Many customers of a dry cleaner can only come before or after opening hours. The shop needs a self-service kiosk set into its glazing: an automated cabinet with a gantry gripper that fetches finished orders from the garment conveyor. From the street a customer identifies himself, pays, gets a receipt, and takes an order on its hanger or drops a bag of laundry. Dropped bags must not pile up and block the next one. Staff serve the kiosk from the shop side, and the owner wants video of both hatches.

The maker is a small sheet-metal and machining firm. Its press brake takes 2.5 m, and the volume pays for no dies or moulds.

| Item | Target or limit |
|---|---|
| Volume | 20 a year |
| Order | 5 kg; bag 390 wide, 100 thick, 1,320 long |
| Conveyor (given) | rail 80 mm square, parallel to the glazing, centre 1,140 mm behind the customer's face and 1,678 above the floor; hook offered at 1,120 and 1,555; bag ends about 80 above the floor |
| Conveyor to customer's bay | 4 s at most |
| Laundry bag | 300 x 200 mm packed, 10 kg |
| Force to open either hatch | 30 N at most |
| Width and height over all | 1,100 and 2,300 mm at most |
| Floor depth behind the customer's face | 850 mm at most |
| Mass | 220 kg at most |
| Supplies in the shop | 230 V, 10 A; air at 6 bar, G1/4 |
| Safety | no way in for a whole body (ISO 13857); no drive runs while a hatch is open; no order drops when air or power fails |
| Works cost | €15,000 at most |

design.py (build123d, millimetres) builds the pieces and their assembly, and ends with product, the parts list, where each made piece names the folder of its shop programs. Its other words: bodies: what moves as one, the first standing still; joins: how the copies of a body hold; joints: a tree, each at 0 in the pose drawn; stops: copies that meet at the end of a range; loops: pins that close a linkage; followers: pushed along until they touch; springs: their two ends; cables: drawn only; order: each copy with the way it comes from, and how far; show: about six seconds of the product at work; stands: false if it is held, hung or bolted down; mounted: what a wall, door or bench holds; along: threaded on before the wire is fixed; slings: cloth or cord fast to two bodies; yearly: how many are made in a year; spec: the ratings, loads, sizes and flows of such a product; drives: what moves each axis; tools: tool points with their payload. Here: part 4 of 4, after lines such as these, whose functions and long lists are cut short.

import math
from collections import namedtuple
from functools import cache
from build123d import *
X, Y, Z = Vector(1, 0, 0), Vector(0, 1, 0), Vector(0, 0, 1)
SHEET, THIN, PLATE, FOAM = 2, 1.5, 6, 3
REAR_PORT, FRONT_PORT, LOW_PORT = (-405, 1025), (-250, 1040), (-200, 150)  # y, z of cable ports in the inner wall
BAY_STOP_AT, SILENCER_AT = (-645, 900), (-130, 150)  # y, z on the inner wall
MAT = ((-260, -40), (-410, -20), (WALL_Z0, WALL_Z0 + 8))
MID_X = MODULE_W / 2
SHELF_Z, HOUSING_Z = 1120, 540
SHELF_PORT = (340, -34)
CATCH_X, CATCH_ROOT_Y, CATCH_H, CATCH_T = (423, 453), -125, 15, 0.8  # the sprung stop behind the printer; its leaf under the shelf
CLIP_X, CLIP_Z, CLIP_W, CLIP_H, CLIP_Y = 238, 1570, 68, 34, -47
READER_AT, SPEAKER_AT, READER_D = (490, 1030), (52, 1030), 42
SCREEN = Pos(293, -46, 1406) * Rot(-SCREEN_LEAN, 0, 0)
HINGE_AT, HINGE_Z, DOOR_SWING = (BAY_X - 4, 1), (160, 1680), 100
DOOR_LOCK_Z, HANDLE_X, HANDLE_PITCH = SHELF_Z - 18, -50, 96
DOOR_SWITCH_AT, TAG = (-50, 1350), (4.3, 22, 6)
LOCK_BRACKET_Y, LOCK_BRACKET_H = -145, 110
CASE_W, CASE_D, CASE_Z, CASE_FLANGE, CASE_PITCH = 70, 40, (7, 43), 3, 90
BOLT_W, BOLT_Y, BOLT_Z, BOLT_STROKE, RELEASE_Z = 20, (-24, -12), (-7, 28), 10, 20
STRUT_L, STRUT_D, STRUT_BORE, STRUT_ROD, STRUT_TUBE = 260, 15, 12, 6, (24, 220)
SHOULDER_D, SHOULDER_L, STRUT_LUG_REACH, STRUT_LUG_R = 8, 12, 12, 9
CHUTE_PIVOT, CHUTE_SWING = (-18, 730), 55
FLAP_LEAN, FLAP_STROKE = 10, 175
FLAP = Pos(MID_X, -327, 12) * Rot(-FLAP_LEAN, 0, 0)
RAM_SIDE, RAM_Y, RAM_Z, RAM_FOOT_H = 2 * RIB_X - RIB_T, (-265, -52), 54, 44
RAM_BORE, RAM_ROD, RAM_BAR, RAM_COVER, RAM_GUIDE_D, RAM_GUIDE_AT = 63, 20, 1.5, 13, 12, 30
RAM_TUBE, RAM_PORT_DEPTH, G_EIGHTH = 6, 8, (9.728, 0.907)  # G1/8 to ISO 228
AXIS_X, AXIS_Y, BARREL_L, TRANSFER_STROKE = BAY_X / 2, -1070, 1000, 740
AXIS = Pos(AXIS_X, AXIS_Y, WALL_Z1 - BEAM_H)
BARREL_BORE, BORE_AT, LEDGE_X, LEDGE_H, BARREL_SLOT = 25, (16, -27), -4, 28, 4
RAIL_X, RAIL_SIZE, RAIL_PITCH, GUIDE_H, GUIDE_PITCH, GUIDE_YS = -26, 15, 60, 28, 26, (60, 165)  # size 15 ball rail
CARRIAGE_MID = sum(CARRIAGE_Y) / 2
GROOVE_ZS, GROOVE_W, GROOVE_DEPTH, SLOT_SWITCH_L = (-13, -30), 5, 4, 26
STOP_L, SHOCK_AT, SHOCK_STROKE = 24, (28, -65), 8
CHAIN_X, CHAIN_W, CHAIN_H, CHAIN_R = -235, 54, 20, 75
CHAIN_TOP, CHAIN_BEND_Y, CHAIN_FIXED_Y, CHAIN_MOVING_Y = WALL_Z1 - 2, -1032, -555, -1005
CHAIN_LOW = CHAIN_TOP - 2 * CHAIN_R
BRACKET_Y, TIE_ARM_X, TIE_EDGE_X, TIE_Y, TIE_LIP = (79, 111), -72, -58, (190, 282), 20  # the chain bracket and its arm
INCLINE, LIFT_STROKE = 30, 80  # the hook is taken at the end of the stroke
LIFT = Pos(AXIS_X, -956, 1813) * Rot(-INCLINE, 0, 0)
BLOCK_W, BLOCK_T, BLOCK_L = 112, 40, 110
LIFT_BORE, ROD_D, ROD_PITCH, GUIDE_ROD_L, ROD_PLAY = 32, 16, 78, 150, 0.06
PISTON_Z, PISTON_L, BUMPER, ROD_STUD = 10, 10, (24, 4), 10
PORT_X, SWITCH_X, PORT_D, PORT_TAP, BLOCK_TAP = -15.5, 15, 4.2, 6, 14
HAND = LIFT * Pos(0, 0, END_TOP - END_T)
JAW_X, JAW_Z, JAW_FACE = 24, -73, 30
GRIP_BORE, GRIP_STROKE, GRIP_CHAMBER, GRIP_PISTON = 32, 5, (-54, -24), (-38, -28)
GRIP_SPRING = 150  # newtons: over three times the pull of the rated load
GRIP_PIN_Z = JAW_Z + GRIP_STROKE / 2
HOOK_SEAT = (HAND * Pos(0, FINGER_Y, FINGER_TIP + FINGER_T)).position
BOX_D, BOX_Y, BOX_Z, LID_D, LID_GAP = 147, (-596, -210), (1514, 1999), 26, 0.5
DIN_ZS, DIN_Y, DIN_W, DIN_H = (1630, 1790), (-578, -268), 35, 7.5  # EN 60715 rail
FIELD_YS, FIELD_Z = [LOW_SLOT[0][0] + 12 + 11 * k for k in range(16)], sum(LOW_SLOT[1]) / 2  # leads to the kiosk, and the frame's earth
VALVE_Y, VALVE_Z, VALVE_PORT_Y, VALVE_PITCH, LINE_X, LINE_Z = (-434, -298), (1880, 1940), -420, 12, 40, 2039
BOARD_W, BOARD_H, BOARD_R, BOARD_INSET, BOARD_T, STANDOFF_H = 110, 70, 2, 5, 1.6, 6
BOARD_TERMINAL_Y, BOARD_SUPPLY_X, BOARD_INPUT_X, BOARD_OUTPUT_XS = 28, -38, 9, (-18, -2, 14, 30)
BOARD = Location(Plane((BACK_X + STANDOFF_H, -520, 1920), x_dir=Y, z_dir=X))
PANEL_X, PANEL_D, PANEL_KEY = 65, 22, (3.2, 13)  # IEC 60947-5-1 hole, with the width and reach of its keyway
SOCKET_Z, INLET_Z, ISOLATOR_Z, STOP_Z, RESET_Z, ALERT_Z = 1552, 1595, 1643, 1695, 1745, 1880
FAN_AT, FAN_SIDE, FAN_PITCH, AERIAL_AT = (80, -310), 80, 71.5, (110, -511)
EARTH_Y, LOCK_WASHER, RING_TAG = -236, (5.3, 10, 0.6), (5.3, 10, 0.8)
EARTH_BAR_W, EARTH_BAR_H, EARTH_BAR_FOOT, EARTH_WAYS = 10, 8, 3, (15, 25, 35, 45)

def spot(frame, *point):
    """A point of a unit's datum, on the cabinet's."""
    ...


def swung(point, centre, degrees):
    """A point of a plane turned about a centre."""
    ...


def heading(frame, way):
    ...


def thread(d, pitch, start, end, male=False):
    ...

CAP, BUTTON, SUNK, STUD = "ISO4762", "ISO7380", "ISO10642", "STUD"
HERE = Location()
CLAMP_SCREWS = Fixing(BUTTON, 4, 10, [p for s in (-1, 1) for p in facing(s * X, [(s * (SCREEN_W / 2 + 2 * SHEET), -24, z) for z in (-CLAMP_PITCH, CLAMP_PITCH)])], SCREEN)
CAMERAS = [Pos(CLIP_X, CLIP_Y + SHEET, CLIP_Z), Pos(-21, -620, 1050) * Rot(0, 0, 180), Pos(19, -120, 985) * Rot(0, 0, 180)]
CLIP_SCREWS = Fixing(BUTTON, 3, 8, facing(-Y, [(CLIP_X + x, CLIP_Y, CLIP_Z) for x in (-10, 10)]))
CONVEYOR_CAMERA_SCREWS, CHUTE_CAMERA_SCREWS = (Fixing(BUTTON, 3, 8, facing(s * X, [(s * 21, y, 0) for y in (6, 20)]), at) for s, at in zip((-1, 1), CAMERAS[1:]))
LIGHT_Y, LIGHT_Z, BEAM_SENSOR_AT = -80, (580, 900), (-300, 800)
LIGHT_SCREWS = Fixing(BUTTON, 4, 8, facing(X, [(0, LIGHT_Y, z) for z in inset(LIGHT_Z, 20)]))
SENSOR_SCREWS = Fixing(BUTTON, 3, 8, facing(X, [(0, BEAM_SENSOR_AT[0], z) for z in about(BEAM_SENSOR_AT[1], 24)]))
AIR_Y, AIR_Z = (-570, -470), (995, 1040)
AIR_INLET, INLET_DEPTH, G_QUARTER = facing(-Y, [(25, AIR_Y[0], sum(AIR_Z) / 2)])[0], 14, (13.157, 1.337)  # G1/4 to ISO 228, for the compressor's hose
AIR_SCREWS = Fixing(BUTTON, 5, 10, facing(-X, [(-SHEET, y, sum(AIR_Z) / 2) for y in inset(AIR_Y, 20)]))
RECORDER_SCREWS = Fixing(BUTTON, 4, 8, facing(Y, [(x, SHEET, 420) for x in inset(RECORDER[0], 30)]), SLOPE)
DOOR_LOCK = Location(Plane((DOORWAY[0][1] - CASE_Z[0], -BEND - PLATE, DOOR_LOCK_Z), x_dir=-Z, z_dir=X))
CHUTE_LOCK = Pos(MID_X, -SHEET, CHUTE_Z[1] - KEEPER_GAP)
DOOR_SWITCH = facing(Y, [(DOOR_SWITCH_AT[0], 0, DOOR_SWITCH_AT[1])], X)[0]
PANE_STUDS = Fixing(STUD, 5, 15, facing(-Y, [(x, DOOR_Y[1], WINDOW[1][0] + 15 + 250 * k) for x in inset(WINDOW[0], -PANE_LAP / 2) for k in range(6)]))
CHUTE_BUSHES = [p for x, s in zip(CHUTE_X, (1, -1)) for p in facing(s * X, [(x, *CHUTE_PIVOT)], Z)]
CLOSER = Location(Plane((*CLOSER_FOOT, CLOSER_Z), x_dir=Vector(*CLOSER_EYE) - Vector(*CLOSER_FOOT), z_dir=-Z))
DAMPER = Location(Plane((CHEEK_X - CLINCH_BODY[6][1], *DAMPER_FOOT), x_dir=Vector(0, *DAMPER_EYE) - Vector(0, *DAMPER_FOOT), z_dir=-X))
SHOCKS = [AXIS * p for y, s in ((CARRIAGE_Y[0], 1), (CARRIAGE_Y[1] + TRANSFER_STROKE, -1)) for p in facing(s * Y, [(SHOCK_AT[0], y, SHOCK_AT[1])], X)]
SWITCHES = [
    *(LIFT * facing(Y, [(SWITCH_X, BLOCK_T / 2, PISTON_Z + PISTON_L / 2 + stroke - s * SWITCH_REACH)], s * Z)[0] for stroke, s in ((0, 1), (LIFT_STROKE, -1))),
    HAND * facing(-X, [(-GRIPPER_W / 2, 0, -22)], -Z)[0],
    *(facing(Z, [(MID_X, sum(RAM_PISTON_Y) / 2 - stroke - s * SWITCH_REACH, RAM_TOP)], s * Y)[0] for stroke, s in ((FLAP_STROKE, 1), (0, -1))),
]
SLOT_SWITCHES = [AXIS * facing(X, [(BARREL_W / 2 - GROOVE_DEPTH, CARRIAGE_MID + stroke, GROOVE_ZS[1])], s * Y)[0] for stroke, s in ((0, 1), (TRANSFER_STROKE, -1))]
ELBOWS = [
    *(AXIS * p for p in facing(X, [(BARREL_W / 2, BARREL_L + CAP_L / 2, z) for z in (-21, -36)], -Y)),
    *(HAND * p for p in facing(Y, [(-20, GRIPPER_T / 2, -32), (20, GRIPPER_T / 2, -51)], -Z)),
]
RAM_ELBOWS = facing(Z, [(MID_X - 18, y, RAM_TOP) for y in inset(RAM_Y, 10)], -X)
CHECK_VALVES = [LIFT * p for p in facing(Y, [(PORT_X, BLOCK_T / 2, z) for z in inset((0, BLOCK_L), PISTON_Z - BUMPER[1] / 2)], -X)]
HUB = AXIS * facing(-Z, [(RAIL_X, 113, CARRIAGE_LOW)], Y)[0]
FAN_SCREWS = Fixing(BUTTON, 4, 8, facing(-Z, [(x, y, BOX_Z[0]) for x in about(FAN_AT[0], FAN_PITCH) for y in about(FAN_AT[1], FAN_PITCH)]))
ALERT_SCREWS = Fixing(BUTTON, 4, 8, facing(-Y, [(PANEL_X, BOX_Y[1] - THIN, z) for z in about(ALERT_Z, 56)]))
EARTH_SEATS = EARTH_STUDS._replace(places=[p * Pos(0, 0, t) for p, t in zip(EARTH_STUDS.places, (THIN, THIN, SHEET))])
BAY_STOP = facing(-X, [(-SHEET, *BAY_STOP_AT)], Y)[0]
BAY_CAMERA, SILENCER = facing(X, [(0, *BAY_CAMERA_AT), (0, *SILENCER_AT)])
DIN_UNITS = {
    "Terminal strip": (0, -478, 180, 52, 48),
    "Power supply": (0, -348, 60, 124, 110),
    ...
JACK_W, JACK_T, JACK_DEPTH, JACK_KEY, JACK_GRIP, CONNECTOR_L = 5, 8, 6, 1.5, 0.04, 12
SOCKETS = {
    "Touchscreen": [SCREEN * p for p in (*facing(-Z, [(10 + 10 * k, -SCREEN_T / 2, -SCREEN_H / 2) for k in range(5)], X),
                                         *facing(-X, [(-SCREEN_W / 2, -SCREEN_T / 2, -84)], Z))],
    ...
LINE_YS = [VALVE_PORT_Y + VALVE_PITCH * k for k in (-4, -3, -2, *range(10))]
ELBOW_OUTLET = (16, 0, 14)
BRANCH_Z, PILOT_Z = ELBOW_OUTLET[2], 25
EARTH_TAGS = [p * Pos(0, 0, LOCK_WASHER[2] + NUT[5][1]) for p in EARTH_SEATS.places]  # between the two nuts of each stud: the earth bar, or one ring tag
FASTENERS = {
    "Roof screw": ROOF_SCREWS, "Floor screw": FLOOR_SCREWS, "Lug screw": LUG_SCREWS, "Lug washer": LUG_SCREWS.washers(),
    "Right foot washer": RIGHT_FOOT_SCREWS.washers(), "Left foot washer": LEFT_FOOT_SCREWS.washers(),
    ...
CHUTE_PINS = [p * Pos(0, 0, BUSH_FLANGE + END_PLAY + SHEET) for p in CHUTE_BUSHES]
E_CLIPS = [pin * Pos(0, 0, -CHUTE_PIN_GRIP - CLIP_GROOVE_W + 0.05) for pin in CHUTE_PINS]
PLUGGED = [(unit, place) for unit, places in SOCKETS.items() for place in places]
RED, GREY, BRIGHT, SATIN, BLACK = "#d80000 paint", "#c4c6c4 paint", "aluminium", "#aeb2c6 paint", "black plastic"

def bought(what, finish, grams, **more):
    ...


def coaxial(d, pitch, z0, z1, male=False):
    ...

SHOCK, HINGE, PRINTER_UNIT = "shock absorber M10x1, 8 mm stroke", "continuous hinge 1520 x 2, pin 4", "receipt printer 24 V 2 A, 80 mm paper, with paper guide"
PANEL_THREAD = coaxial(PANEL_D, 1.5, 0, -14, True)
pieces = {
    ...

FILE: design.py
    "Duct grommet": bought("split entry grommet with strain relief, 13 ways", "black rubber", 20, material="rubber EPDM"),
    "Earth lock washer": bought("toothed lock washer DIN 6797 A 5.3", "zinc steel", 0.3),
    "Earth bar": bought("brass earth bar with four screw terminals", "brass", 32),
    "Ring tag": bought("crimp ring terminal M5", "nickel", 0.4),
    "Touchscreen": bought("panel PC with 15 inch touchscreen display, 24 V 50 W, with network, USB and audio ports", "#d2d2d0 plastic", 4600, threads=CLAMP_SCREWS.threads(2 * SHEET, 8)),
    "Printer": bought(PRINTER_UNIT, "#e6e6e6 plastic", 1600),
    "Paper guide": bought(PRINTER_UNIT, "#b8b8c8 plastic", 150),
    "Camera": bought("pinhole camera 12 V 2 W", "grey plastic", 60, threads=CLIP_SCREWS.threads(SHEET, 7, CAMERAS[0]) + CONVEYOR_CAMERA_SCREWS.threads(SHEET, 7) + CHUTE_CAMERA_SCREWS.threads(SHEET, 7)),
    "Bay camera": bought("bullet camera M12x1, USB 5 V 0.3 A", "#706868 plastic", 35, threads=coaxial(12, 1, 0, -11, True)),
    "Camera nut": {"bought": "ISO4035 M12x1"},
    "Recorder": bought("four-channel video recorder 24 V 18 W, feeding its cameras", BLACK, 1100, threads=RECORDER_SCREWS.threads(SHEET, 8)),
    "Card reader": bought("swipe card reader, USB 5 V 0.1 A", BLACK, 180),
    "Lead plug": bought("keyed plug of a ready-made lead", BLACK, 2),
    "Speaker": bought("loudspeaker 8 ohm 3 W", BLACK, 110),
    "Bay light": bought("LED light bar 24 V 6 W", BRIGHT, 140, material="aluminium", threads=LIGHT_SCREWS.threads(SHEET, 8)),
    "Garment sensor": bought("diffuse light sensor with background suppression, 24 V 30 mA", "blue plastic", 25, threads=SENSOR_SCREWS.threads(SHEET, 8)),
    "Air unit": bought("filter-regulator G1/4, 6 bar, with soft-start dump valve 24 V 2 W and pressure switch", "grey plastic", 750,
                       threads=[*AIR_SCREWS.threads(SHEET, 10), thread(*G_QUARTER, AIR_INLET.position, spot(AIR_INLET, 0, 0, -INLET_DEPTH))]),
    "Silencer": bought("exhaust silencer with oil trap, on a bulkhead union M12x1 for 6 mm tube", "grey plastic", 20, threads=coaxial(12, 1, 0, -14, True)),
    "Silencer nut": {"bought": "ISO4035 M12x1"},
    "DIN rail": bought("mounting rail EN 60715 35 x 7.5", "zinc steel", 110),
    "Terminal strip": bought("terminal block for 24 V distribution, 24 A, 68 ways on two decks, with fuses, clip-on", "grey plastic", 400),
    "Power supply": bought("power supply 230 V to 24 V 10 A, clip-on", BRIGHT, 1000),
    "Circuit breaker": bought("residual-current breaker with overload trip 230 V 10 A 30 mA, clip-on", "white plastic", 220),
    "Controller": bought("controller 24 V 8 W, 24 inputs and 16 outputs, clip-on", "dark grey plastic", 550),
    "Safety relay": bought("safety relay 24 V 3 W, six two-channel inputs, monitored reset, contacts 6 A, clip-on", "yellow plastic", 300),
    "Router": bought("mobile router with four-port switch 24 V 5 W, clip-on", "blue plastic", 200),
    "Valve manifold": bought("valve manifold with ducted exhaust and four valves 24 V 1 W with exhaust throttles: "
                             f"two 5/3 with closed centre, one of them regulated to {RAM_BAR} bar, one 5/3 with vented centre, one bistable 5/2", BRIGHT, 900),
    "Fan": bought("fan 80 x 25, 24 V 2 W", BLACK, 85, threads=FAN_SCREWS.threads(THIN, 10)),
    "Alert screen": bought("alert display 4.3 inch, 24 V 4 W", BLACK, 220, threads=ALERT_SCREWS.threads(THIN, 8)),
    "Stop button": bought("emergency stop button 22 mm, two contacts 24 V 6 A", "red plastic", 60, threads=PANEL_THREAD),
    "Reset button": bought("key reset button 22 mm, 24 V 1 A", "blue plastic", 50, threads=PANEL_THREAD),
    "Isolator": bought("isolator switch 22 mm, 230 V 20 A", "yellow plastic", 80, threads=PANEL_THREAD),
    "Mains inlet": bought("locking mains inlet 230 V 16 A", "blue plastic", 30, threads=PANEL_THREAD),
    "Conveyor socket": bought("socket for the conveyor's controls, 12 poles, 24 V 4 A", BLACK, 30, threads=PANEL_THREAD),
    "Panel nut": bought("lock nut M22x1.5", BLACK, 3, threads=coaxial(PANEL_D, 1.5, 0, 6)),
    "Aerial": bought("stub aerial with M6 foot", "grey plastic", 10, threads=coaxial(6, 1, 0, -10, True)),
    "Aerial nut": {"bought": "ISO4032 M6"},
    "Hanger": bought("wire hanger", "zinc steel", 30, prop=True),
    "Garment bag": bought("three garments in a bag", "#3a3a38 plastic", 3000, material="fabric", prop=True),
    "Conveyor rail": bought("rail of the shop's garment conveyor", "#b0b2b0 paint", 1700, prop=True),
    **{name: {"bought": fixing.name if fixing.kind != "ISO2338" else f"ISO2338 {fixing.d}x{fixing.length}"} for name, fixing in FASTENERS.items()},
    **{name: bought("washer ISO 7093 M5", "stainless steel", 1.5) for name in ("Panel strap washer", "Door strap washer")},
}
pieces["Rib screw"]["finish"] = "blackened steel"


def each(name, *numbers):
    """Copies of a piece: those numbered, or all of a fastener."""
    return [f"{name}-{n}" for n in numbers or range(1, len(FASTENERS[name].places) + 1)]


def one(*names):
    return [f"{name}-1" for name in names]


def all_of(*names):
    return [copy for name in names for copy in each(name)]


# ---------------------------------------------------------------- what moves

PANE_SPACERS = each("Pane spacer", *range(1, len(PANE_STUDS.places) + 1))
bodies = {
    "frame": one("Bay floor"),
    "carriage": one("Carriage", "Transfer piston", "Gusset", "Incline plate", "Lift block", "Chain bracket", "Sensor hub")
    + each("Guide block", 1, 2) + each("Check valve", 1, 2) + each("Cylinder switch", 1, 2) + each("Switch screw", 1, 2)
    + all_of("Guide screw", "Gusset screw", "Gusset dowel", "Incline screw", "Block screw", "Bracket screw", "Moving end screw", "Moving end nut", "Hub screw"),
    "hand": one("End plate", "Lift piston", "Gripper adapter", "Gripper body", "Gripper spring", "Hanger", "Garment bag")
    + each("Guide rod", 1, 2) + each("Air elbow", 3, 4) + each("Cylinder switch", 3) + each("Switch screw", 3) + all_of("Adapter screw", "Gripper screw"),
    "grip piston": one("Gripper piston"),
    "tongue jaw": one("Gripper jaw", "Tongue finger") + all_of("Tongue screw", "Tongue dowel"),
    "fork jaw": each("Gripper jaw", 2) + one("Fork finger") + all_of("Fork screw", "Fork dowel"),
    "rear plunger": each("Shock plunger", 1),
    "front plunger": each("Shock plunger", 2),
    "flap": one("Flap", "Flap piston") + each("Flap rib", 1, 2) + each("Rib washer", 1, 2, 3, 4) + all_of("Rib screw", "Push screw"),
    "chute door": one("Chute door", "Chute keeper") + each("Chute cheek", 1, 2) + each("Chute pin", 1, 2) + each("Pin clip", 1, 2) + each("Handle", 2) + each("Shoulder screw", 4)
    + all_of("Chute handle screw", "Cheek nut"),
    "customer door": one("Customer door", "Glazing tape", "Door window", "Window frame", "Hinge door leaf", "Handle", "Door keeper", "Door tag")
    + each("Strap eyelet", 3, 4) + each("Strut lug", 2) + each("Shoulder screw", 2) + PANE_SPACERS
    + all_of("Door handle screw", "Leaf stud", "Leaf nut", "Door strap stud", "Door strap washer", "Door strap nut", "Pane stud", "Pane nut", "Tag stud", "Tag nut"),
    "door bolt": each("Lock bolt", 1),
    "chute bolt": each("Lock bolt", 2),
    **{name.lower(): one(name) for name in ("Closer tube", "Closer rod", "Damper tube", "Damper rod")},
}

UP, OUT, FLAP_BACK = heading(LIFT, Z), heading(LIFT, Y), heading(FLAP, Y)  # along the lift, square to it, square to the flap
BOLTS = (("door bolt", DOOR_LOCK, ["Lock case-1", "Lock bolt-1"]), ("chute bolt", CHUTE_LOCK, ["Lock case-2", "Lock bolt-2"]))
STRUTS = (("closer", CLOSER, "customer door"), ("damper", DAMPER, "chute door"))


def joint(name, kind, on, moves, at, axis, limits=None, **more):
    return {"name": name, "type": kind, "on": on, "moves": moves, "at": list(at), "axis": list(axis), **({"range": list(limits)} if limits else {}), **more}


joints = [
    joint("transfer", "slide", "frame", "carriage", spot(AXIS, RAIL_X, CARRIAGE_MID, -LEDGE_H - RAIL_SIZE / 2), Y, (0, TRANSFER_STROKE)),
    joint("lift", "slide", "carriage", "hand", LIFT.position, UP, (0, LIFT_STROKE)),
    joint("grip", "slide", "hand", "grip piston", spot(HAND, 0, 0, GRIP_PISTON[0]), -UP, (0, GRIP_STROKE)),
    joint("tongue jaw", "hinge", "hand", "tongue jaw", spot(HAND, JAW_X, 0, JAW_Z), -OUT),
    joint("fork jaw", "hinge", "hand", "fork jaw", spot(HAND, -JAW_X, 0, JAW_Z), OUT),
    joint("rear shock", "slide", "frame", "rear plunger", SHOCKS[0].position, Y, (0, SHOCK_STROKE)),
    joint("front shock", "slide", "frame", "front plunger", SHOCKS[1].position, Y, (0, SHOCK_STROKE)),
    joint("flap push", "slide", "frame", "flap", (MID_X, sum(RAM_Y) / 2, RAM_Z), -Y, (0, FLAP_STROKE)),
    *(joint(name, "slide", "frame", name, spot(lock, 0, sum(BOLT_Y) / 2, RELEASE_Z), heading(lock, Z), (0, BOLT_STROKE)) for name, lock, _ in BOLTS),
    # Let go, each door shuts and latches: the chute door by its weight and its damper's spring, the customer door by its closer
    joint("chute door", "hinge", "frame", "chute door", (MID_X, *CHUTE_PIVOT), -X, (0, CHUTE_SWING), holds_by="hand", after={"chute bolt": BOLT_STROKE}),
    joint("customer door", "hinge", "frame", "customer door", (*HINGE_AT, sum(HINGE_Z) / 2), Z, (0, DOOR_SWING), holds_by="hand", after={"door bolt": BOLT_STROKE}),
    *(joint(f"{name} foot", "hinge", "frame", f"{name} tube", spot(strut, 0, 0, SHOULDER_L / 2), heading(strut, Z)) for name, strut, _ in STRUTS),
    *(joint(name, "slide", f"{name} tube", f"{name} rod", spot(strut, STRUT_TUBE[1], 0, SHOULDER_L / 2), heading(strut, X)) for name, strut, _ in STRUTS),
]

stops = [
    {"joint": name, "at": at, "between": between}
    for name, at, between in (
        ("transfer", 0, one("Carriage", "Shock absorber")),
        ("transfer", TRANSFER_STROKE, ["Carriage-1", "Shock absorber-2"]),
        *(("lift", at, one("Lift piston", "Lift block")) for at in (0, LIFT_STROKE)),
        *(("grip", at, one("Gripper piston", "Gripper body")) for at in (0, GRIP_STROKE)),
        *(("flap push", at, one("Flap piston", "Flap cylinder")) for at in (0, FLAP_STROKE)),
        *((name, at, lock) for name, _, lock in BOLTS for at in (0, BOLT_STROKE)),
        ("chute door", 0, ["Chute keeper-1", "Lock case-2"]),
        ("chute door", CHUTE_SWING, one("Chute door", "Chute baffle")),
        ("customer door", 0, one("Door keeper", "Lock case")),
    )
]


def thrust(bore, bar, rod=0):
    return round(bar / 10 * math.pi / 4 * (bore**2 - rod**2))

drives = [
    {"joint": "transfer", "by": one("Transfer barrel", "Transfer piston"), "rated": thrust(BARREL_BORE, 6), "peak": thrust(BARREL_BORE, 6), "speed": 400},
    {"joint": "lift", "by": one("Lift block", "Lift piston"), "rated": thrust(LIFT_BORE, 6, ROD_D), "peak": thrust(LIFT_BORE, 6, ROD_D), "speed": 150},
    {"joint": "grip", "by": one("Gripper body", "Gripper piston"), "rated": thrust(GRIP_BORE, 6) - GRIP_SPRING, "peak": thrust(GRIP_BORE, 6, 10), "speed": 25},
    {"joint": "flap push", "by": one("Flap cylinder", "Flap piston"), "rated": thrust(RAM_BORE, RAM_BAR, RAM_ROD), "peak": thrust(RAM_BORE, RAM_BAR), "speed": 120},
    *({"joint": name, "by": lock, "rated": 10, "peak": 10, "speed": 100} for name, _, lock in BOLTS),
]


def joined(how, host, *copies):
    return [[copy, host, how] for copy in copies]


# Every screw of the transfer axis, lift, hand, flap, closer and damper takes medium thread lock. No join stands for it
joins = [
    # TIG welds, made before the coat: a closed seam round the hood, stitches elsewhere
    *joined("weld", "Bay floor-1", *each("Foot lug", 1, 2)),
    *joined("weld", "Inner wall-1", "Strut lug-1"),
    *joined("weld", "Front panel-1", *one("Kick frame", "Screen hood", "Camera clip", "Chute baffle"), *each("Pivot lug", 1, 2), *each("Baffle side", 1, 2), "Strut lug-3"),
    *joined("weld", "Screen hood-1", *each("Screen ear", 1, 2)),
    *joined("weld", "Chute baffle-1", *each("Baffle side", 1, 2)),
    *([f"Baffle side-{n}", f"Pivot lug-{n}", "weld"] for n in (1, 2)),
    *joined("weld", "Chute housing-1", "Chute slope-1"),
    *joined("weld", "Chute door-1", *each("Chute cheek", 1, 2), "Chute keeper-1"),
    *joined("weld", "Customer door-1", "Door keeper-1", "Strut lug-2"),
    # self-clinching studs, nuts and standoffs, of the hardened kind in the stainless plate; their flush heads and knurls are left undrawn
    *joined("press", "Inner wall-1", *each("Inner header nut")),
    *joined("press", "Outer wall-1", *all_of("Left foot nut", "Post nut")),
    *joined("press", "Header-1", *each("Outer header nut")),
    *joined("press", "Front panel-1", *all_of("Right foot nut", "Wall stud", "Shelf stud", "Reader stud", "Speaker stud", "Panel strap stud", "Chute lock stud")),
    *joined("press", "Console plate-1", *each("Console stud")),
    *joined("press", "Chute housing-1", *all_of("Shelf nut", "Lock bracket nut", "Catch stud"), *each("Rear panel nut", 2, 4)),
    *joined("press", "Rear panel-1", *each("Side pin")),
    *joined("press", "Chute cheek-1", *each("Cheek nut")),
    *joined("press", "Chute slope-1", *each("Slope nut"), *each("Rear panel nut", 1, 3)),
    *joined("press", "Customer door-1", *all_of("Pane stud", "Tag stud", "Door strap stud")),
    *joined("press", "Hinge door leaf-1", *each("Leaf stud")),
    *joined("press", "Floor sheet-1", *all_of("Bearer stud", "Sill stud")),
    *joined("press", "Chain tray-1", *each("Tray nut")),
    *joined("press", "Control cabinet-1", *all_of("Cabinet nut", "Lid nut", "Plate standoff")),
    *([stud, f"{host}-1", "press"] for stud, host in zip(each("Earth stud"), ("Control cabinet", "Cabinet lid", "Inner wall"))),
    *joined("press", "Mounting plate-1", *all_of("Board standoff", "DIN rail nut", "Manifold nut")),
    *joined("press", "Chain bracket-1", *each("Moving end nut")),
    *joined("press", "Duct-1", *each("Duct nut")),
    # bushes are sold oversize for their seats and drawn as fitted; dowels; push-in plugs
    *([f"Flanged bush-{n}", f"Pivot lug-{n}", "press"] for n in (1, 2)),
    *joined("press", "Gripper jaw-1", *each("Tongue dowel")),
    *joined("press", "Gripper jaw-2", *each("Fork dowel")),
    *joined("press", "Gusset-1", *each("Gusset dowel")),
    *([f"Lead plug-{n}", f"{unit}-1", "press"] for n, (unit, _) in enumerate(PLUGGED, 1)),
    *joined("glue", "Glazing tape-1", *one("Customer door", "Door window")),
    ["Door seal-1", "Front panel-1", "glue"],
    ["Screen gasket-1", "Screen hood-1", "glue"],
    ["Safety mat-1", "Bay floor-1", "glue"],
    *joined("clamp", "Transfer barrel-1", *each("Slot switch", 1, 2)),
    ["Printer-1", "Chute housing-1", "rests"],
    *([f"{name}-1", f"DIN rail-{unit[0] + 1}", "clamp"] for name, unit in DIN_UNITS.items()),
]


# ---------------------------------------------------------------- order of assembly


def put(copies, way=None, travel=60, **more):
    return {"put": [f"{c}-1" if c in pieces else c for c in ([copies] if isinstance(copies, str) else copies)], **({"from": list(way), "travel": travel} if way else {}), **more}


def led(copies, *moves, **more):
    """A step with several moves, from the place outward."""
    return put(copies, path=[list(move) for move in moves], **more)


def fit(*names, only=None, then=(), **more):
    """One step for each way that these fasteners go in. Studs and standoffs are pressed in from behind."""
    steps = []
    for name in names:
        fixing, ways = FASTENERS[name], {}
        for number, place in enumerate(fixing.on(HERE), 1):
            way = heading(place, Z) * (-1 if fixing.kind in (STUD, "STANDOFF") else 1)
            if not only or number in only:
                ways.setdefault(tuple(round(v, 6) for v in way), []).append(f"{name}-{number}")
        travel = (fixing.length or 10) + 3
        steps += [led(copies, Vector(way) * travel, *then) if then else put(copies, way, travel, **more) for way, copies in ways.items()]
    return steps


def along(name, places, travel=30, way=Z, start=1):
    """A step for each copy, from a way of its own place."""
    return [put(f"{name}-{n}", heading(place, way), travel) for n, place in enumerate(places, start)]


def switches(*numbers):
    return [step for n in numbers for step in (*along("Cylinder switch", SWITCHES[n - 1:n], start=n), *fit("Switch screw", only=[n]))]


def earthed(n):
    return [*fit("Earth stud", only=[n]), *along("Earth lock washer", EARTH_SEATS.places[n - 1:n], 15, start=n), *fit("Earth nut", only=[n]),
            led("Earth bar", 40 * Z, 140 * X) if n == 1 else put(f"Ring tag-{n - 1}", heading(EARTH_TAGS[n - 1], Z), 15), *fit("Earth top nut", only=[n])]


def group(name, *steps):
    return {"group": name, "steps": list(steps)}


def with_leads(unit, *others):
    """A unit is mounted with its leads plugged in."""
    plugs = [put(f"Lead plug-{n}", heading(place, Z), 20) for n, (host, place) in enumerate(PLUGGED, 1) if host == unit]
    return group(unit.lower(), put(one(unit, *others)), *plugs)


OUT_OF_BAY, OFF_STUD = (-60 * X, -760 * Y), (("washer", 10), ("nut", 8))

order = [
    *map(with_leads, ("Touchscreen", "Card reader", "Recorder")), with_leads("Paper guide", "Printer"),
    # weldments and clinched hardware
    group("bay floor", put("Bay floor"), put(each("Foot lug", 1, 2), -Z)),
    group("inner wall", put("Inner wall"), put("Strut lug-1", -X), *fit("Inner header nut"), *earthed(3), put(each("Grommet", 1, 2, 3), X, 10), put("Duct grommet", X, 10),
          put("Silencer", X), put("Silencer nut", -X, 20)),
    group("chain tray", put("Chain tray"), *fit("Tray nut")),
    group("outer wall", put("Outer wall"), *fit("Left foot nut", "Post nut")),
    group("header", put("Header"), *fit("Outer header nut")),
    group("console", put("Console plate"), *fit("Console stud")),
    group("bucket", put("Chute door"), put("Chute cheek-1", -X), put("Chute cheek-2", X), put("Chute keeper", -Y), *fit("Cheek nut"), put("Handle-2", Y), *fit("Chute handle screw")),
    group("hood", put("Screen hood"), put("Screen ear-1", -X), put("Screen ear-2", X)),
    group("baffle", put("Chute baffle"), put("Baffle side-1", -X), put("Baffle side-2", X)),
    group("front", put("Front panel"), put("Kick frame", -Y), put("@hood", heading(SCREEN, -Y), 80), put("Camera clip", -Y), put(each("Pivot lug", 1, 2), -Y), put("Strut lug-3", -Y), put("@baffle", -Y),
          *fit("Right foot nut", "Wall stud", "Shelf stud", "Reader stud", "Speaker stud", "Panel strap stud", "Chute lock stud"), *along("Flanged bush", CHUTE_BUSHES),
          led(["Lock case-2", "Lock bolt-2"], -11 * Y, 20 * Z, -140 * Y), *fit("Chute lock nut"),
          led("@bucket", -3.5 * Z, -4 * Y, -150 * Z, -60 * Y, -200 * Z, -400 * Y, aside={"Lock bolt-2": [0, 0, BOLT_STROKE]}), *along("Chute pin", CHUTE_PINS), *along("Pin clip", E_CLIPS, way=-X),
          put(one("Damper tube", "Damper rod"), -X, 30), put(each("Shoulder screw", 3, 4), -X, 25),
          put("@console", Y, 80), *fit("Console nut"), put("@card reader", -Y), put("Speaker", -Y), *fit("Reader nut", "Speaker nut"), put("Door switch", Y), put("Panel nut-7", -Y, 45),
          put("Camera-1", Z), *fit("Clip screw"), put("Door seal", Y), put(each("Strap eyelet", 1, 2), Y)),
    group("housing", put("Chute housing"), put("Chute slope", -Z, 620), put("Grommet-4", Z, 10), *fit("Shelf nut", "Lock bracket nut", "Slope nut", "Rear panel nut", "Catch stud"),
          put("Printer stop", -Z), *fit("Catch nut"), put("@recorder", -Y, 300), *fit("Recorder screw")),
    group("side panel", put("Side panel"), put(each("Cam lock", 1, 2), X), put(each("Cam lock nut", 1, 2), -X, 20), put(each("Lock cam", 1, 2), -X, 20), *fit("Cam screw")),
    group("rear panel", put("Rear panel"), *fit("Side pin")),
    group("door lock", put("Lock bracket"), put(one("Lock case", "Lock bolt"), -Y), *fit("Door lock screw")),
    # lower flap
    group("flap plate", put("Flap"), put(each("Flap rib", 1, 2), FLAP_BACK), put(each("Rib washer", 1, 2, 3, 4), -FLAP_BACK), *fit("Rib screw")),
    group("flap", put(one("Flap cylinder", "Flap piston")), *along("Flap elbow", RAM_ELBOWS), *switches(4, 5), put("@flap plate", -Y), *fit("Push screw")),
    group("floor sheet", put("Floor sheet"), *fit("Bearer stud", "Sill stud"), put("Sill bracket", Z), put(each("Bearer", 1, 2), Z), *fit("Sill stud nut", "Bearer nut"),
          put("@flap", Z, 80), *fit("Bearer screw", "Sill screw")),
    # hand and lift
    group("gripper", put(one("Gripper body", "Gripper piston", "Gripper spring") + each("Gripper jaw", 1, 2)), *along("Air elbow", ELBOWS[2:4], start=3), *switches(3),
          *fit("Tongue dowel", "Fork dowel"), put("Tongue finger", X), *fit("Tongue screw"), put("Fork finger", -X), *fit("Fork screw")),
    group("lift", put(one("Lift block", "Lift piston", "End plate") + each("Guide rod", 1, 2)),
          put("Gripper adapter", -UP), *fit("Adapter screw"), put("@gripper", -UP), *fit("Gripper screw"), put(each("Check valve", 1, 2), OUT), *switches(1, 2)),
    # transfer axis
    group("carriage", put("Gusset"), put(each("Gusset dowel"), Z), put("Carriage", Z), *fit("Gusset screw")),
    group("chain bracket", put("Chain bracket"), *fit("Moving end nut")),
    group("guide", put(one("Ball rail") + each("Guide block", 1, 2))),
    *(group(f"stop {n}", put(f"Stop block-{n}"), put(f"Shock nut-{n}", way), put([f"Shock absorber-{n}", f"Shock plunger-{n}"], way, 70)) for n, way in ((1, Y), (2, -Y))),
    group("axis", put("Beam"), put(one("Transfer barrel", "Transfer piston"), -Z), *fit("Barrel screw"),
          put("@guide", -Z), *fit("Rail screw", only=(1, *range(4, 18))), *fit("Rail screw", only=(2, 3), aside=dict.fromkeys(each("Guide block", 1, 2), [0, 200, 0])),
          put("@stop 1", -Z), put("@stop 2", -Z), *fit("Stop screw"), *along("Air elbow", ELBOWS[:2]), put(each("Slot switch", 1, 2), X, 20),
          put("@carriage", -Z), *fit("Guide screw"), put("@chain bracket", -Z), *fit("Bracket screw"), put("Sensor hub", -Z), *fit("Hub screw"),
          put("Incline plate", -UP, 160), *fit("Incline screw"), put("@lift", -UP, 170), *fit("Block screw")),
    # control cabinet
    group("plate", put("Mounting plate"), *fit("Board standoff", "DIN rail nut", "Manifold nut"), put(each("DIN rail", 1, 2), X), *fit("DIN rail screw"), *(put(name, Y, 320) for name in DIN_UNITS),
          put("Valve manifold", X), *fit("Manifold screw"), put("Driver board", X), *fit("Board screw")),
    group("lid", put("Cabinet lid"), *earthed(2)),
    group("duct", put("Duct"), *fit("Duct nut")),
    group("cabinet", put("Control cabinet"), *fit("Cabinet nut", "Plate standoff"), *earthed(1),
          *fit("Lid nut", only=(1, 3), then=(40 * Z, 60 * X)), *fit("Lid nut", only=(2, 4), then=(-40 * Z, 60 * X)), put("@duct", Z), *fit("Duct screw", then=(-30 * Z, 140 * X)),
          led("Fan", 40 * Z, 140 * X), *fit("Fan screw"), put("Aerial", -Z), led("Aerial nut", 40 * Z, 60 * X), put("Alert screen", Y), *fit("Alert screen screw"),
          put(one("Stop button", "Isolator", "Mains inlet", "Conveyor socket", "Reset button"), Y), led(each("Panel nut", 1, 2, 3, 4, 5), -45 * Y, 30 * Z, 120 * X), put("@plate", X, 160), *fit("Plate screw")),
    group("hinge", put(one("Hinge post leaf", "Hinge door leaf")), *fit("Leaf stud")),
    group("door", put("Customer door"), put("Door keeper", -Y), put("Strut lug-2", -Y), *fit("Pane stud", "Tag stud", "Door strap stud"),
          put("Glazing tape", -Y), put("Door window", -Y), put(PANE_SPACERS, -Y), put("Window frame", -Y), put("Door tag", -Y), *fit("Pane nut", "Tag nut"),
          put("Handle-1", Y), *fit("Door handle screw"), put("@hinge", -X), *fit("Leaf nut"), put(each("Strap eyelet", 3, 4), -Y), put(one("Lower door strap", "Door strap"), -Y),
          *(led(each(f"Door strap {name}"), -off * Y, 45 * X, -60 * Y) for name, off in OFF_STUD)),
    # the kiosk
    put("@bay floor"),
    put("Rear foot-1", -Y), put("Rear foot-2", -X), *fit("Lug washer", "Lug screw"),
    put("@inner wall", Z), put("@outer wall", Z), *fit("Floor screw"),
    put("Roof", Z), *fit("Roof screw"), put("@header", Y), *fit("Inner header screw", "Outer header screw"),
    led("Camera-2", *OUT_OF_BAY), *fit("Conveyor camera screw"), put("Camera-3", X), *fit("Chute camera screw", then=OUT_OF_BAY),
    led("Bay light", *OUT_OF_BAY), *fit("Light screw"), led("Garment sensor", *OUT_OF_BAY), *fit("Sensor screw"),
    put("Bay camera", X), put("Camera nut", -X, 20), led("Safety mat", 10 * Z, -760 * Y),
    put("@front", Y, 360), *fit("Wall nut", then=OUT_OF_BAY), put("Side foot-1", X), put("Side foot-2", -X), *fit("Right foot washer", "Left foot washer", "Right foot screw", "Left foot screw"),
    put("@floor sheet", -Y, 100),
    put("@housing", -Y, 720), *fit("Shelf stud nut", then=(-60 * Y, -620 * Z, 600 * X)), *fit("Shelf screw", "Slope screw", then=OUT_OF_BAY),
    led("@door lock", *OUT_OF_BAY), *fit("Lock bracket screw", then=OUT_OF_BAY),
    put("Air unit", -Y, 260), *fit("Air unit screw", then=OUT_OF_BAY), led("Stop button-2", -80 * X, -120 * Y), led("Panel nut-6", 45 * X, -120 * Y),
    led("@side panel", -25 * Y, 60 * X), put("@rear panel", -Y), *fit("Rear panel screw"),
    put("Screen gasket", -Y, 200), put("@touchscreen", -Y, 200), put("Screen clamp", heading(SCREEN, -Y)), *fit("Clamp screw"),
    put("@paper guide", -Y, 300, aside={"Printer stop-1": [0, 0, -CATCH_H - 1]}),  # a thumb holds the stop down
    put("@cabinet", X), *fit("Cabinet screw", then=OUT_OF_BAY), led("Slot grommet", *OUT_OF_BAY), put("@lid", X), *fit("Lid screw"),
    put("@chain tray", -Y, 480), *fit("Tray screw"),
    put("@axis", -Y, 720), put(each("Roof pad", 1, 2), Z), *fit("Beam screw"),
    put("Cable chain", -Y, 600), *fit("Fixed end screw", then=(-30 * Z, -300 * Y, -150 * X)), *fit("Moving end screw"),
    put("@door", Y, aside={"Lock bolt-1": [BOLT_STROKE, 0, 0]}), *fit("Post screw"),
    *(led(copies, -22 * Z, -60 * Y, -30 * X, -700 * Y) for copies in (one("Closer tube", "Closer rod"), each("Shoulder screw", 1, 2))),
    # the straps are hooked on with the door open; their washers and nuts are led in here past the shut door
    *(led(f"Panel strap {name}-{n}", off * Y, 60 * way, -760 * Y) for name, off in OFF_STUD for n, way in ((1, X), (2, -Z))),
    # no part of the kiosk: the shut fingers take the hook, and the bag is drawn over the hanger
    put("Hanger", in_place="opened"), put("Garment bag", in_place="tied"), put("Conveyor rail", -Y),
]


# ---------------------------------------------------------------- cables and tubes


def cable(d, finish, *legs):
    """Each leg is a body and the corners of the run on it, and may name its bend radius. Between two bodies the cable hangs free."""
    through = []
    for body, corners, *radius in legs:
        points = [Vector(*c) for c in corners]
        ways = [(b - a).normalized() for a, b in zip(points, points[1:])]
        marks = [(points[0], ways[0])]
        for corner, before, after in zip(points[1:], ways, ways[1:]):
            reach = (radius[0] if radius else 3.7 * d) * math.tan(math.radians(before.get_angle(after)) / 2)
            marks += [(corner - before * reach, before), (corner + after * reach, after)]
        for point, way in marks + [(points[-1], ways[-1])]:
            if not through or (point - Vector(*through[-1][1])).length > 1:
                through.append([body, list(point), list(way)])
    return {"d": d, "finish": finish, "through": through}


def wire(d, finish, *corners):
    return cable(d, finish, ("frame", corners))


def on(frame, *points):
    return [spot(frame, *point) for point in points]


def outlet(fitting, beyond=0):
    return spot(fitting, ELBOW_OUTLET[0] + beyond, *ELBOW_OUTLET[1:])


def tail(switch, beyond=0):
    """Where a cylinder switch's lead leaves it."""
    return spot(switch, 22 + beyond, 0, 3)


def face(name, side, x, shift=0, beyond=0):
    """A point on the top (1) or bottom (-1) of a unit on the rails."""
    rail, y, _, height, _ = DIN_UNITS[name]
    return Vector(x, y + shift, DIN_ZS[rail] + side * (height / 2 + beyond))


def link(d, finish, start, end, z):
    """From one face to another by way of a level."""
    return wire(d, finish, start, (start.X, start.Y, z), (end.X, end.Y, z), end)


def overhead(line, x):
    """Up from controller or manifold, through duct and wall, and on to x."""
    y = LINE_YS[line]
    start = face("Controller", 1, LINE_X).Z if line < 3 else VALVE_Z[1] + 8
    return [(LINE_X, y, start), (LINE_X, y, LINE_Z), (x, y, LINE_Z)]


RUN_Z, RETURN_Z, TIED_Z = CHAIN_TOP - CHAIN_H / 2, CHAIN_LOW + CHAIN_H / 2, CHAIN_LOW + CHAIN_H - 2.5
LANES = [CHAIN_X + 8.5 * k for k in (2, 1, 0, -1, -2)]


def through_chain(line):
    x, turn = LANES[line - 2], CHAIN_BEND_Y - CHAIN_R + CHAIN_H / 2
    return (("frame", [*overhead(line, x), (x, -495, LINE_Z), (x, -520, RUN_Z), (x, CHAIN_FIXED_Y, RUN_Z)]),
            ("carriage", [(x, CHAIN_BEND_Y, RUN_Z), (x, turn, RUN_Z), (x, turn, RETURN_Z), (x, CHAIN_MOVING_Y, RETURN_Z)], CHAIN_R - CHAIN_H / 2))


def off_chain(line, x, out):
    """From the chain's moving end, under the bracket's arm, across to a line that runs down the lift at x, so far out from it."""
    lean, lane, arm = math.radians(INCLINE), LANES[line - 2], AXIS_Y + BRACKET_Y[1]
    top = spot(LIFT, x, out, (TIED_Z - LIFT.position.Z + out * math.sin(lean)) / math.cos(lean))
    return [(lane, CHAIN_MOVING_Y, RETURN_Z), (lane, arm, RETURN_Z), (lane, arm + 60, TIED_Z), (lane, top.Y, TIED_Z), top]


def field(lane, x, *corners, d=4.5, finish="grey plastic"):
    """From the terminals through the cabinet's back and down the bay wall at x."""
    y, z = FIELD_YS[lane], FIELD_Z
    return [(30, y, face("Terminal strip", -1, 30).Z), (30, y, z), (x, y, z), (x, y, z - 80), *corners]


def port(at, seat, x0, x1):
    """Through one of the seven seats of a grommet."""
    y, z = swung((at[0] + 10, at[1]), at, 60 * seat) if seat < 6 else at
    return [(x0, y, z + 120), (x0, y, z), (x1, y, z)]


def shelf_port(seat):
    return swung((SHELF_PORT[0] + 9, SHELF_PORT[1]), SHELF_PORT, 360 / 7 * seat)


def to_plug(unit, socket, straight=20):
    """The last run of a lead, into the back of its plug."""
    return [spot(SOCKETS[unit][socket], 0, 0, CONNECTOR_L + run) for run in (straight, 0)]


def to_screen(seat, socket):
    """Up through the shelf to a socket in the screen's lower edge."""
    x, y = shelf_port(seat)
    return [(x, y, SHELF_Z - 40 - 2 * seat), (x, y, SHELF_Z + 40), *to_plug("Touchscreen", socket)]


def under_shelf(seat, off):
    """From the front port over the baffle, which screens it from the chute, to the port in the shelf."""
    (x, _), z, y = shelf_port(seat), SHELF_Z - 40 - 2 * seat, -78 - 6 * seat
    entry = port(FRONT_PORT, seat, off, 55 + 6 * seat)
    return [*entry, (entry[-1][0], y, z), (x, y, z)]


def board_edge(x, beyond=0, side=-1):
    """At a terminal on the driver board's lower or upper edge."""
    return spot(BOARD, x, side * (BOARD_TERMINAL_Y + 4 + beyond), BOARD_T + 3)


AIR, SIGNAL, POWER, NETWORK, SAFETY = "blue plastic", "black rubber", "grey plastic", "orange plastic", "yellow plastic"
LIVE, NEUTRAL, EARTH, PLUS, MINUS = "brown plastic", "blue plastic", "green plastic", "red plastic", "black plastic"
PANEL_BACK, LOOP_OUT, LOOP_Z = BOX_Y[1] - 38, 77, -170
HUB_SIDE, BLOCK_SIDE = HUB.position + Vector(-8, 0, -7), -BLOCK_W / 2 - 7
LID_TAG, WALL_TAG = (spot(tag, 0, 0, RING_TAG[2] / 2) for tag in EARTH_TAGS[1:])
TAG_R, SOCKET_LEAD_Z = RING_TAG[1] / 2, SOCKET_Z + 3


def earth_way(way, rise=None):
    """Out of a terminal of the earth bar, and up to a level."""
    mouth, bend = (spot(EARTH_TAGS[0], EARTH_WAYS[way], -EARTH_BAR_W / 2 - run, EARTH_BAR_H / 2) for run in (0, 15))
    return [mouth, bend, *([(bend.X, bend.Y, rise)] if rise else [])]


# Supply rails
#   230 V 50 Hz, 10 A: inlet, isolator, residual-current breaker, power supply; 1.5 mm2 cores
#   earth: a bar on the cabinet's stud, with one terminal each for inlet, power supply, lid and bay wall
#   24 V 10 A: power supply to the fused terminals, 1.5 mm2; about 7 A when all is on
#   24 V safe, 6 A: through the safety relay; it feeds the valves, the dump valve and the conveyor's enable
#   12 V 1 A: from the recorder to three cameras; 5 V USB: from the panel PC to the card reader and the bay camera
#   air, 6 bar: G1/4 inlet, filter-regulator, dump valve, 6 mm tube to the manifold; a 6 mm tube leads all exhaust out of the cabinet to the silencer
# Drives, each on a valve whose two coils controller outputs switch through the manifold's multi-core; without current none of them starts a stroke
#   transfer: 5/3 with closed centre, which stops it and holds it; two 4 mm tubes to the front cap; two switches in the barrel's groove, each on its own lead to a controller input
#   lift: 5/3 with vented centre; two tubes through the chain to its check valves, each piloted from the other's tube, so that it stays put; two switches by the sensor hub and its trunk
#   gripper: bistable 5/2; two tubes through the chain and a loop at the lift; its spring holds it shut without air; one switch by the hub
#   flap: 5/3 with closed centre; two 6 mm tubes at 1.5 bar down the bay wall; two switches to the terminals
# Driver board, switched by four controller outputs: the solenoids of door lock and chute lock, which draw their bolts only with current, bay light, fan
# Stop circuit, each on two channels to the safety relay, which drops the valves, the dump valve and the conveyor's enable
#   the stop buttons on the cabinet and in the bay, and the mat in the bay: these stay tripped until the key button resets the relay
#   the customer door's coded switch and the contacts of both locks, which close only with the keeper in and the bolt shot: when they close again, nothing moves until the controller commands it
# Conveyor socket: the enable from the safety relay; run, direction and slow from controller outputs; stopped, slot count and home to its inputs
# Inputs by the terminals: garment sensor, pressure switch
# The cores of a lead are drawn as one, and the ties that hold the leads to the walls every 300 mm and to the chain bracket's arm are left out
# Network: router to controller, panel PC and recorder
cables = [
    # lift and gripper
    cable(4, AIR, *through_chain(3), ("carriage", [*off_chain(3, PORT_X - ELBOW_OUTLET[0] - 15, BLOCK_T / 2 + ELBOW_OUTLET[2]), outlet(CHECK_VALVES[1], 15), outlet(CHECK_VALVES[1])])),
    cable(4, AIR, *through_chain(4), ("carriage", [*off_chain(4, BLOCK_SIDE + 12, LOOP_OUT - 21), outlet(CHECK_VALVES[0], 20), outlet(CHECK_VALVES[0])])),
    *(cable(4, AIR, *through_chain(line), ("carriage", [*off_chain(line, x, out), spot(LIFT, x, out, LOOP_Z)]), ("hand", [outlet(elbow, 12), outlet(elbow)]))
      for line, x, out, elbow in ((5, -20, LOOP_OUT - 7, ELBOWS[2]), (6, -8, LOOP_OUT, ELBOWS[3]))),
    cable(4, SIGNAL, *through_chain(2), ("carriage", [(LANES[0], CHAIN_MOVING_Y, RETURN_Z), (LANES[0], HUB_SIDE.Y + 7, RETURN_Z), (LANES[0], HUB_SIDE.Y + 7, HUB_SIDE.Z), HUB_SIDE + 7 * Y])),
    *(cable(2.5, SIGNAL, ("carriage", [HUB_SIDE + y * Y, (AXIS_X + BLOCK_SIDE, HUB_SIDE.Y + y, HUB_SIDE.Z), tail(switch, 22) + (BLOCK_SIDE - SWITCH_X) * X, tail(switch, 22), tail(switch)]))
      for y, switch in ((14, SWITCHES[0]), (26, SWITCHES[1]))),
    *(cable(4, AIR, ("carriage", [spot(feeds, -ELBOW_OUTLET[0], 0, BRANCH_Z), spot(feeds, -out, 0, BRANCH_Z), spot(opens, -out, 0, PILOT_Z), spot(opens, -ELBOW_OUTLET[0], 0, PILOT_Z)]))
      for (feeds, opens), out in ((CHECK_VALVES, 40), (CHECK_VALVES[::-1], 50))),
    cable(2.5, SIGNAL, ("carriage", [HUB_SIDE + 20 * Y, (AXIS_X + BLOCK_SIDE + 3, HUB_SIDE.Y + 20, HUB_SIDE.Z), *on(LIFT, (BLOCK_SIDE, 40, 60), (BLOCK_SIDE, 50, 20), (-30, LOOP_OUT - 7, -20), (-30, LOOP_OUT - 7, LOOP_Z))]),
          ("hand", [*on(HAND, (-29, 27, -72), (-29, 27, -54)), tail(SWITCHES[2], 10), tail(SWITCHES[2])])),
    # transfer axis
    *(wire(4, AIR, *overhead(line, x), (x, LINE_YS[line], outlet(elbow).Z), (x, outlet(elbow).Y - 50, outlet(elbow).Z), outlet(elbow, 15), outlet(elbow))
      for line, x, elbow in ((7, -86, ELBOWS[0]), (8, -78, ELBOWS[1]))),
    *(wire(2.5, SIGNAL, *overhead(line, -94), (-94, LINE_YS[line], end.Z), (end.X, LINE_YS[line], end.Z), end)
      for line, end in enumerate(spot(switch, SLOT_SWITCH_L / 2, 0, GROOVE_DEPTH / 2) for switch in SLOT_SWITCHES)),
    # flap
    *(wire(RAM_TUBE, AIR, *overhead(line, -35), (-35, LINE_YS[line], 700), *port(LOW_PORT, seat, -35, 60), outlet(elbow, 40), outlet(elbow))
      for line, seat, elbow in zip((9, 10), (3, 0), RAM_ELBOWS)),
    *(wire(2.5, SIGNAL, *field(lane, x, (x, -350, 700), *port(LOW_PORT, seat, x, 60), tail(switch, 30), tail(switch)))
      for lane, x, seat, switch in ((3, -26, 2, SWITCHES[3]), (4, -29, 1, SWITCHES[4]))),
    # air supply and exhaust
    wire(6, AIR, *overhead(12, -42), (-42, LINE_YS[12], 1400), *port(REAR_PORT, 6, -42, 25), (25, AIR_Y[1], REAR_PORT[1])),
    wire(6, AIR, *overhead(11, -56), (-56, LINE_YS[11], 700), (-56, SILENCER_AT[0], SILENCER_AT[1] + 120), (-56, *SILENCER_AT), spot(SILENCER, 0, 0, -14)),
    wire(4.5, POWER, *field(0, -20, *port(REAR_PORT, 2, -20, 36), (30, AIR_Y[1] + 10, AIR_Z[1] + 16), (25, AIR_Y[1] - 13, AIR_Z[1] + 16))),
    # bay
    wire(4.5, POWER, *field(10, -25, (-25, -120, DOOR_LOCK_Z + 150), *on(DOOR_LOCK, *((-CASE_W / 2 - run, -CASE_D / 2, sum(CASE_Z) / 2) for run in (60, 0))))),
    wire(4, SAFETY, *field(12, -20, (-8, -380, 1400), (-8, -130, DOOR_SWITCH_AT[1]), *on(DOOR_SWITCH, (0, 0, -90), (0, 0, -38)))),
    wire(4, SAFETY, *field(13, -64, (-64, MAT[1][0] + 15, 200), (-64, MAT[1][0] + 15, MAT[2][1]))),
    wire(4, SAFETY, *field(14, -35, *port(REAR_PORT, 3, -35, 74), *on(BAY_STOP, (0, 0, -64), (0, 0, -38)))),
    wire(4, POWER, *field(9, -20, (-20, LOCK_BRACKET_Y - 15, 1300), (-20, LOCK_BRACKET_Y - 15, 1000), (-10, LIGHT_Y, LIGHT_Z[1] + 60), (-10, LIGHT_Y, LIGHT_Z[1]))),
    wire(3.5, SIGNAL, *field(5, -20, (-14, BEAM_SENSOR_AT[0], 1200), (-14, BEAM_SENSOR_AT[0], BEAM_SENSOR_AT[1] + 17))),
    # console
    wire(4.5, POWER, *field(6, -20, *under_shelf(0, -20), *to_screen(0, 0))),
    wire(4.5, NETWORK, *field(7, -24.5, *under_shelf(1, -24.5), *to_screen(1, 1))),
    wire(4.5, POWER, *field(8, -29, *under_shelf(5, -29), (*shelf_port(5), SHELF_Z - 50), (*shelf_port(5), SHELF_Z + 12), *to_plug("Paper guide", 0, 26))),
    wire(4.5, POWER, *field(11, -49, *port(FRONT_PORT, 3, -49, 90), (90, -60, FRONT_PORT[1]), *on(CHUTE_LOCK, *((-CASE_W / 2 - run, -CASE_D / 2, sum(CASE_Z) / 2) for run in (40, 0))))),
    wire(3, SIGNAL, *to_plug("Card reader", 0, 14)[::-1], (READER_AT[0] - 40, -68, SHELF_Z - 52), *to_screen(6, 4)),
    wire(3, SIGNAL, (SPEAKER_AT[0], -32, SPEAKER_AT[1]), (SPEAKER_AT[0], -72, SPEAKER_AT[1]), (SPEAKER_AT[0] + 30, -72, SHELF_Z - 48), (shelf_port(4)[0], -72, SHELF_Z - 48), *to_screen(4, 2)),
    wire(3.5, SIGNAL, *to_plug("Paper guide", 1, 16)[::-1], *to_plug("Touchscreen", 3)),
    # cameras and recorder
    wire(3, "#8a8080 plastic", *on(BAY_CAMERA, (0, 0, 45), (0, 0, 70)), *to_plug("Touchscreen", 5, 10)),
    wire(4.5, POWER, *field(1, -20, *port(REAR_PORT, 1, -20, 60), *to_plug("Recorder", 0))),
    wire(4.5, NETWORK, *field(2, -25, *port(REAR_PORT, 0, -25, 60), *to_plug("Recorder", 1))),
    wire(3, SIGNAL, CAMERAS[1].position, spot(CAMERAS[1], 0, -40, 0), *port(REAR_PORT, 4, -21, 60)[1:], *to_plug("Recorder", 4)),
    wire(3, SIGNAL, CAMERAS[2].position, spot(CAMERAS[2], 0, -20, 0), (30, -100, 1060), (30, -385, 1060), *to_plug("Recorder", 2)),
    wire(3, SIGNAL, *on(CAMERAS[0], (0, 24, -16), (0, 24, -27.5), (-23, 35, -27.5)), (108, -10, CLIP_Z - 27.5), (108, -10, 1245), (*shelf_port(3), 1245), (*shelf_port(3), SHELF_Z - 20),
         (shelf_port(3)[0], -100, SHELF_Z - 20), (45, -100, SHELF_Z - 20), (45, -380, 1075), *to_plug("Recorder", 3)),
    # mains
    *(wire(2.8, core, (x, PANEL_BACK, INLET_Z + 4), (x, PANEL_BACK - 14, INLET_Z + 4), (x, PANEL_BACK - 14, ISOLATOR_Z - 4), (x, PANEL_BACK, ISOLATOR_Z - 4))
      for core, x in ((LIVE, PANEL_X - 4), (NEUTRAL, PANEL_X + 4))),
    *(wire(2.8, core, (x, PANEL_BACK, ISOLATOR_Z + 4), (x, PANEL_BACK - 14, ISOLATOR_Z + 4), (x - 11, PANEL_BACK - 13, face("Circuit breaker", 1, 0, 0, 41).Z),
           face("Circuit breaker", 1, x - 11, y, 41), face("Circuit breaker", 1, x - 11, y)) for core, x, y in ((LIVE, PANEL_X - 4, 9), (NEUTRAL, PANEL_X + 4, -9))),
    *(link(2.8, core, face("Circuit breaker", -1, x, y), face("Power supply", -1, x, 15), 1552) for core, x, y in ((LIVE, 50, 9), (NEUTRAL, 58, -9))),
    wire(2.8, EARTH, *earth_way(0), (22, *tuple(earth_way(0)[1])[1:]), (22, FIELD_YS[15], FIELD_Z), (-22, FIELD_YS[15], FIELD_Z), (-22, FIELD_YS[15] + 25, FIELD_Z), WALL_TAG - 16 * Y, WALL_TAG - TAG_R * Y),
    wire(2.8, EARTH, *earth_way(1, INLET_Z - 30), (PANEL_X, PANEL_BACK - 16, INLET_Z - 5), (PANEL_X, PANEL_BACK, INLET_Z - 5)),
    wire(2.8, EARTH, *earth_way(2, FIELD_Z), face("Power supply", -1, PANEL_X + EARTH_WAYS[2], 15, 22), face("Power supply", -1, PANEL_X + EARTH_WAYS[2], 15)),
    wire(2.8, EARTH, *earth_way(3, 1690), (LID_TAG.X, LID_TAG.Y, 1690), LID_TAG + TAG_R * Z),  # slack to set the lid aside
    # 24 V and signals in the cabinet
    *(link(2.8, core, face("Power supply", 1, x, -20), face("Terminal strip", 1, x, 80), 1708) for core, x in ((PLUS, 30), (MINUS, 38))),
    *(link(d, finish, face("Terminal strip", 1, 32, a), face(unit, -1, 32, b), z) for d, finish, unit, a, b, z in (
        (4.5, NETWORK, "Router", 30, -8, 1716), (3.5, POWER, "Router", 45, 8, 1702))),
    link(6, SAFETY, face("Terminal strip", 1, 42, 50), face("Safety relay", -1, 46), 1714),
    *(wire(d, POWER, face("Terminal strip", 1, 32, y), face("Controller", -1, 32, y + 5)) for d, y in ((4.5, -70), (8, -40))),
    link(4.5, NETWORK, face("Router", 1, 60, -6), face("Controller", 1, 60, 75), 1859),
    *(wire(4, SAFETY, (PANEL_X, PANEL_BACK, z), (PANEL_X, PANEL_BACK - 20, z), (x, PANEL_BACK - 20, 1860), face("Safety relay", 1, x, 0, 20), face("Safety relay", 1, x))
      for z, x in ((STOP_Z, 100), (RESET_Z, 84))),
    # conveyor: its enable, and its commands and reports
    *(wire(5, finish, face(unit, -1, x, shift), face(unit, -1, x, shift, drop), (lane, y, face(unit, -1, x, shift, drop).Z), (lane, y, SOCKET_LEAD_Z), (pin, y, SOCKET_LEAD_Z), (pin, PANEL_BACK, SOCKET_LEAD_Z))
      for finish, unit, x, shift, drop, lane, y, pin in ((SAFETY, "Safety relay", 100, 0, 25, 132, -268, PANEL_X + 4), (POWER, "Controller", 60, 70, 35, 138, -276, PANEL_X - 4))),
    wire(5, POWER, face("Controller", 1, 30, 70), (30, -413, VALVE_Z[0])),
    wire(3.5, SIGNAL, face("Controller", 1, 24, 60), face("Controller", 1, 24, 60, 20), (PANEL_X - 25, -270, 1860), (PANEL_X - 25, -240, ALERT_Z), (PANEL_X - 25, BOX_Y[1], ALERT_Z)),
    wire(2.8, SIGNAL, face("Router", -1, 70), face("Router", -1, 70, 0, 20), (AERIAL_AT[0], AERIAL_AT[1], 1725), (*AERIAL_AT, BOX_Z[0] + 10)),
    # driver board: supply, inputs, outputs to the terminals, fan
    wire(4, POWER, board_edge(BOARD_SUPPLY_X), board_edge(BOARD_SUPPLY_X, 48)),
    wire(3.5, SIGNAL, board_edge(BOARD_INPUT_X, 0, 1), board_edge(BOARD_INPUT_X, 15, 1), board_edge(BOARD_INPUT_X, 15, 1) + 32 * X, face("Controller", 1, 52, -28)),
    *(wire(3.5, POWER, board_edge(x), board_edge(x, 24), (100, BOARD.position.Y + x, 1864), (100, BOARD.position.Y + x, 1700), (36, BOARD.position.Y + x, 1700),
           (36, BOARD.position.Y + x, face("Terminal strip", 1, 36).Z)) for x in BOARD_OUTPUT_XS[:3]),
    wire(3, SIGNAL, board_edge(BOARD_OUTPUT_XS[3]), board_edge(BOARD_OUTPUT_XS[3], 24), *((132, BOARD.position.Y + BOARD_OUTPUT_XS[3], z) for z in (1864, 1528)),
         *((FAN_AT[0] + 20, y, 1528) for y in (-400, FAN_AT[1] - FAN_SIDE / 2))),
]

product = {
    "name": "Self-service dry-cleaning kiosk with gantry gripper",
    "yearly": 20,
    "pieces": pieces,
    "bodies": bodies,
    "joins": joins,
    "joints": joints,
    "stops": stops,
    "loops": [
        *({"between": [jaw, "grip piston"], "type": "slot", "at": list(spot(HAND, 0, 0, GRIP_PIN_Z)), "axis": list(OUT), "along": list(X)} for jaw in ("tongue jaw", "fork jaw")),
        *({"between": [f"{name} rod", door], "at": list(spot(strut, STRUT_L, 0, SHOULDER_L / 2)), "axis": list(heading(strut, Z))} for name, strut, door in STRUTS),
    ],
    "followers": [
        {"joint": "rear shock", "between": ["Shock plunger-1", "Carriage-1"], "toward": 1},
        {"joint": "front shock", "between": ["Shock plunger-2", "Carriage-1"], "toward": -1},
    ],
    "springs": [{"copy": "Gripper spring-1", "from": ["hand", list(spot(HAND, 0, 0, GRIP_CHAMBER[0]))], "to": ["grip piston", list(spot(HAND, 0, 0, GRIP_PISTON[0]))]}],
    "slings": [
        *([strap, "frame", "customer door"] for strap in one("Lower door strap", "Door strap")),
        ["Cable chain-1", "frame", "carriage"],
    ],
    "drives": drives,
    "tools": [{"on": "Fork finger-1", "at": list(HOOK_SEAT), "payload_kg": 5}],
    "cables": cables,
    "order": order,
    "stands": False,
    # feet and floor sheet are anchored to the floor; the rail is carried by the shop's conveyor, which is left out
    "mounted": each("Side foot", 1, 2) + each("Rear foot", 1, 2) + one("Floor sheet", "Conveyor rail"),
    # Nothing is driven while a door is open: the customer lifts the hanger off the shut fingers
    "show": [
        {"move": {"grip": GRIP_STROKE}, "seconds": 0.3},
        {"move": {"grip": 0}, "seconds": 0.3},
        {"move": {"lift": LIFT_STROKE}, "seconds": 0.6},
        {"move": {"transfer": TRANSFER_STROKE}, "seconds": 1.9},
        {"move": {"door bolt": BOLT_STROKE, "chute bolt": BOLT_STROKE}, "seconds": 0.15},
        {"move": {"customer door": DOOR_SWING, "chute door": CHUTE_SWING}, "seconds": 0.8},
        {"move": {"customer door": 0, "chute door": 0}, "seconds": 0.7},
        {"move": {"door bolt": 0, "chute bolt": 0}, "seconds": 0.15},
        {"move": {"transfer": 0, "flap push": FLAP_STROKE}, "seconds": 1.9},
        {"move": {"lift": 0, "flap push": 0}, "seconds": 1.5},
    ],
    "spec": {"grams": 200000, "volts": 230, "watts": 240, "mates": [["Air unit-1", "G1/4"]],
             "loads": [{"in": "Lift block-1", "bar": 6}, {"on": "Fork finger-1", "newtons": 50, "way": [0, 0, -1], "at": list(HOOK_SEAT)}],
             # from each port of the lift into its side of the piston
             "flows": [{"of": "air", "bar": 6, "in": list(spot(valve, 0, 0, -PORT_TAP)), "out": list(spot(LIFT, -14, 0, z)), "bore": 2}
                       for valve, z in zip(CHECK_VALVES, (PISTON_Z - BUMPER[1] / 2, LIFT_STROKE))]},
}
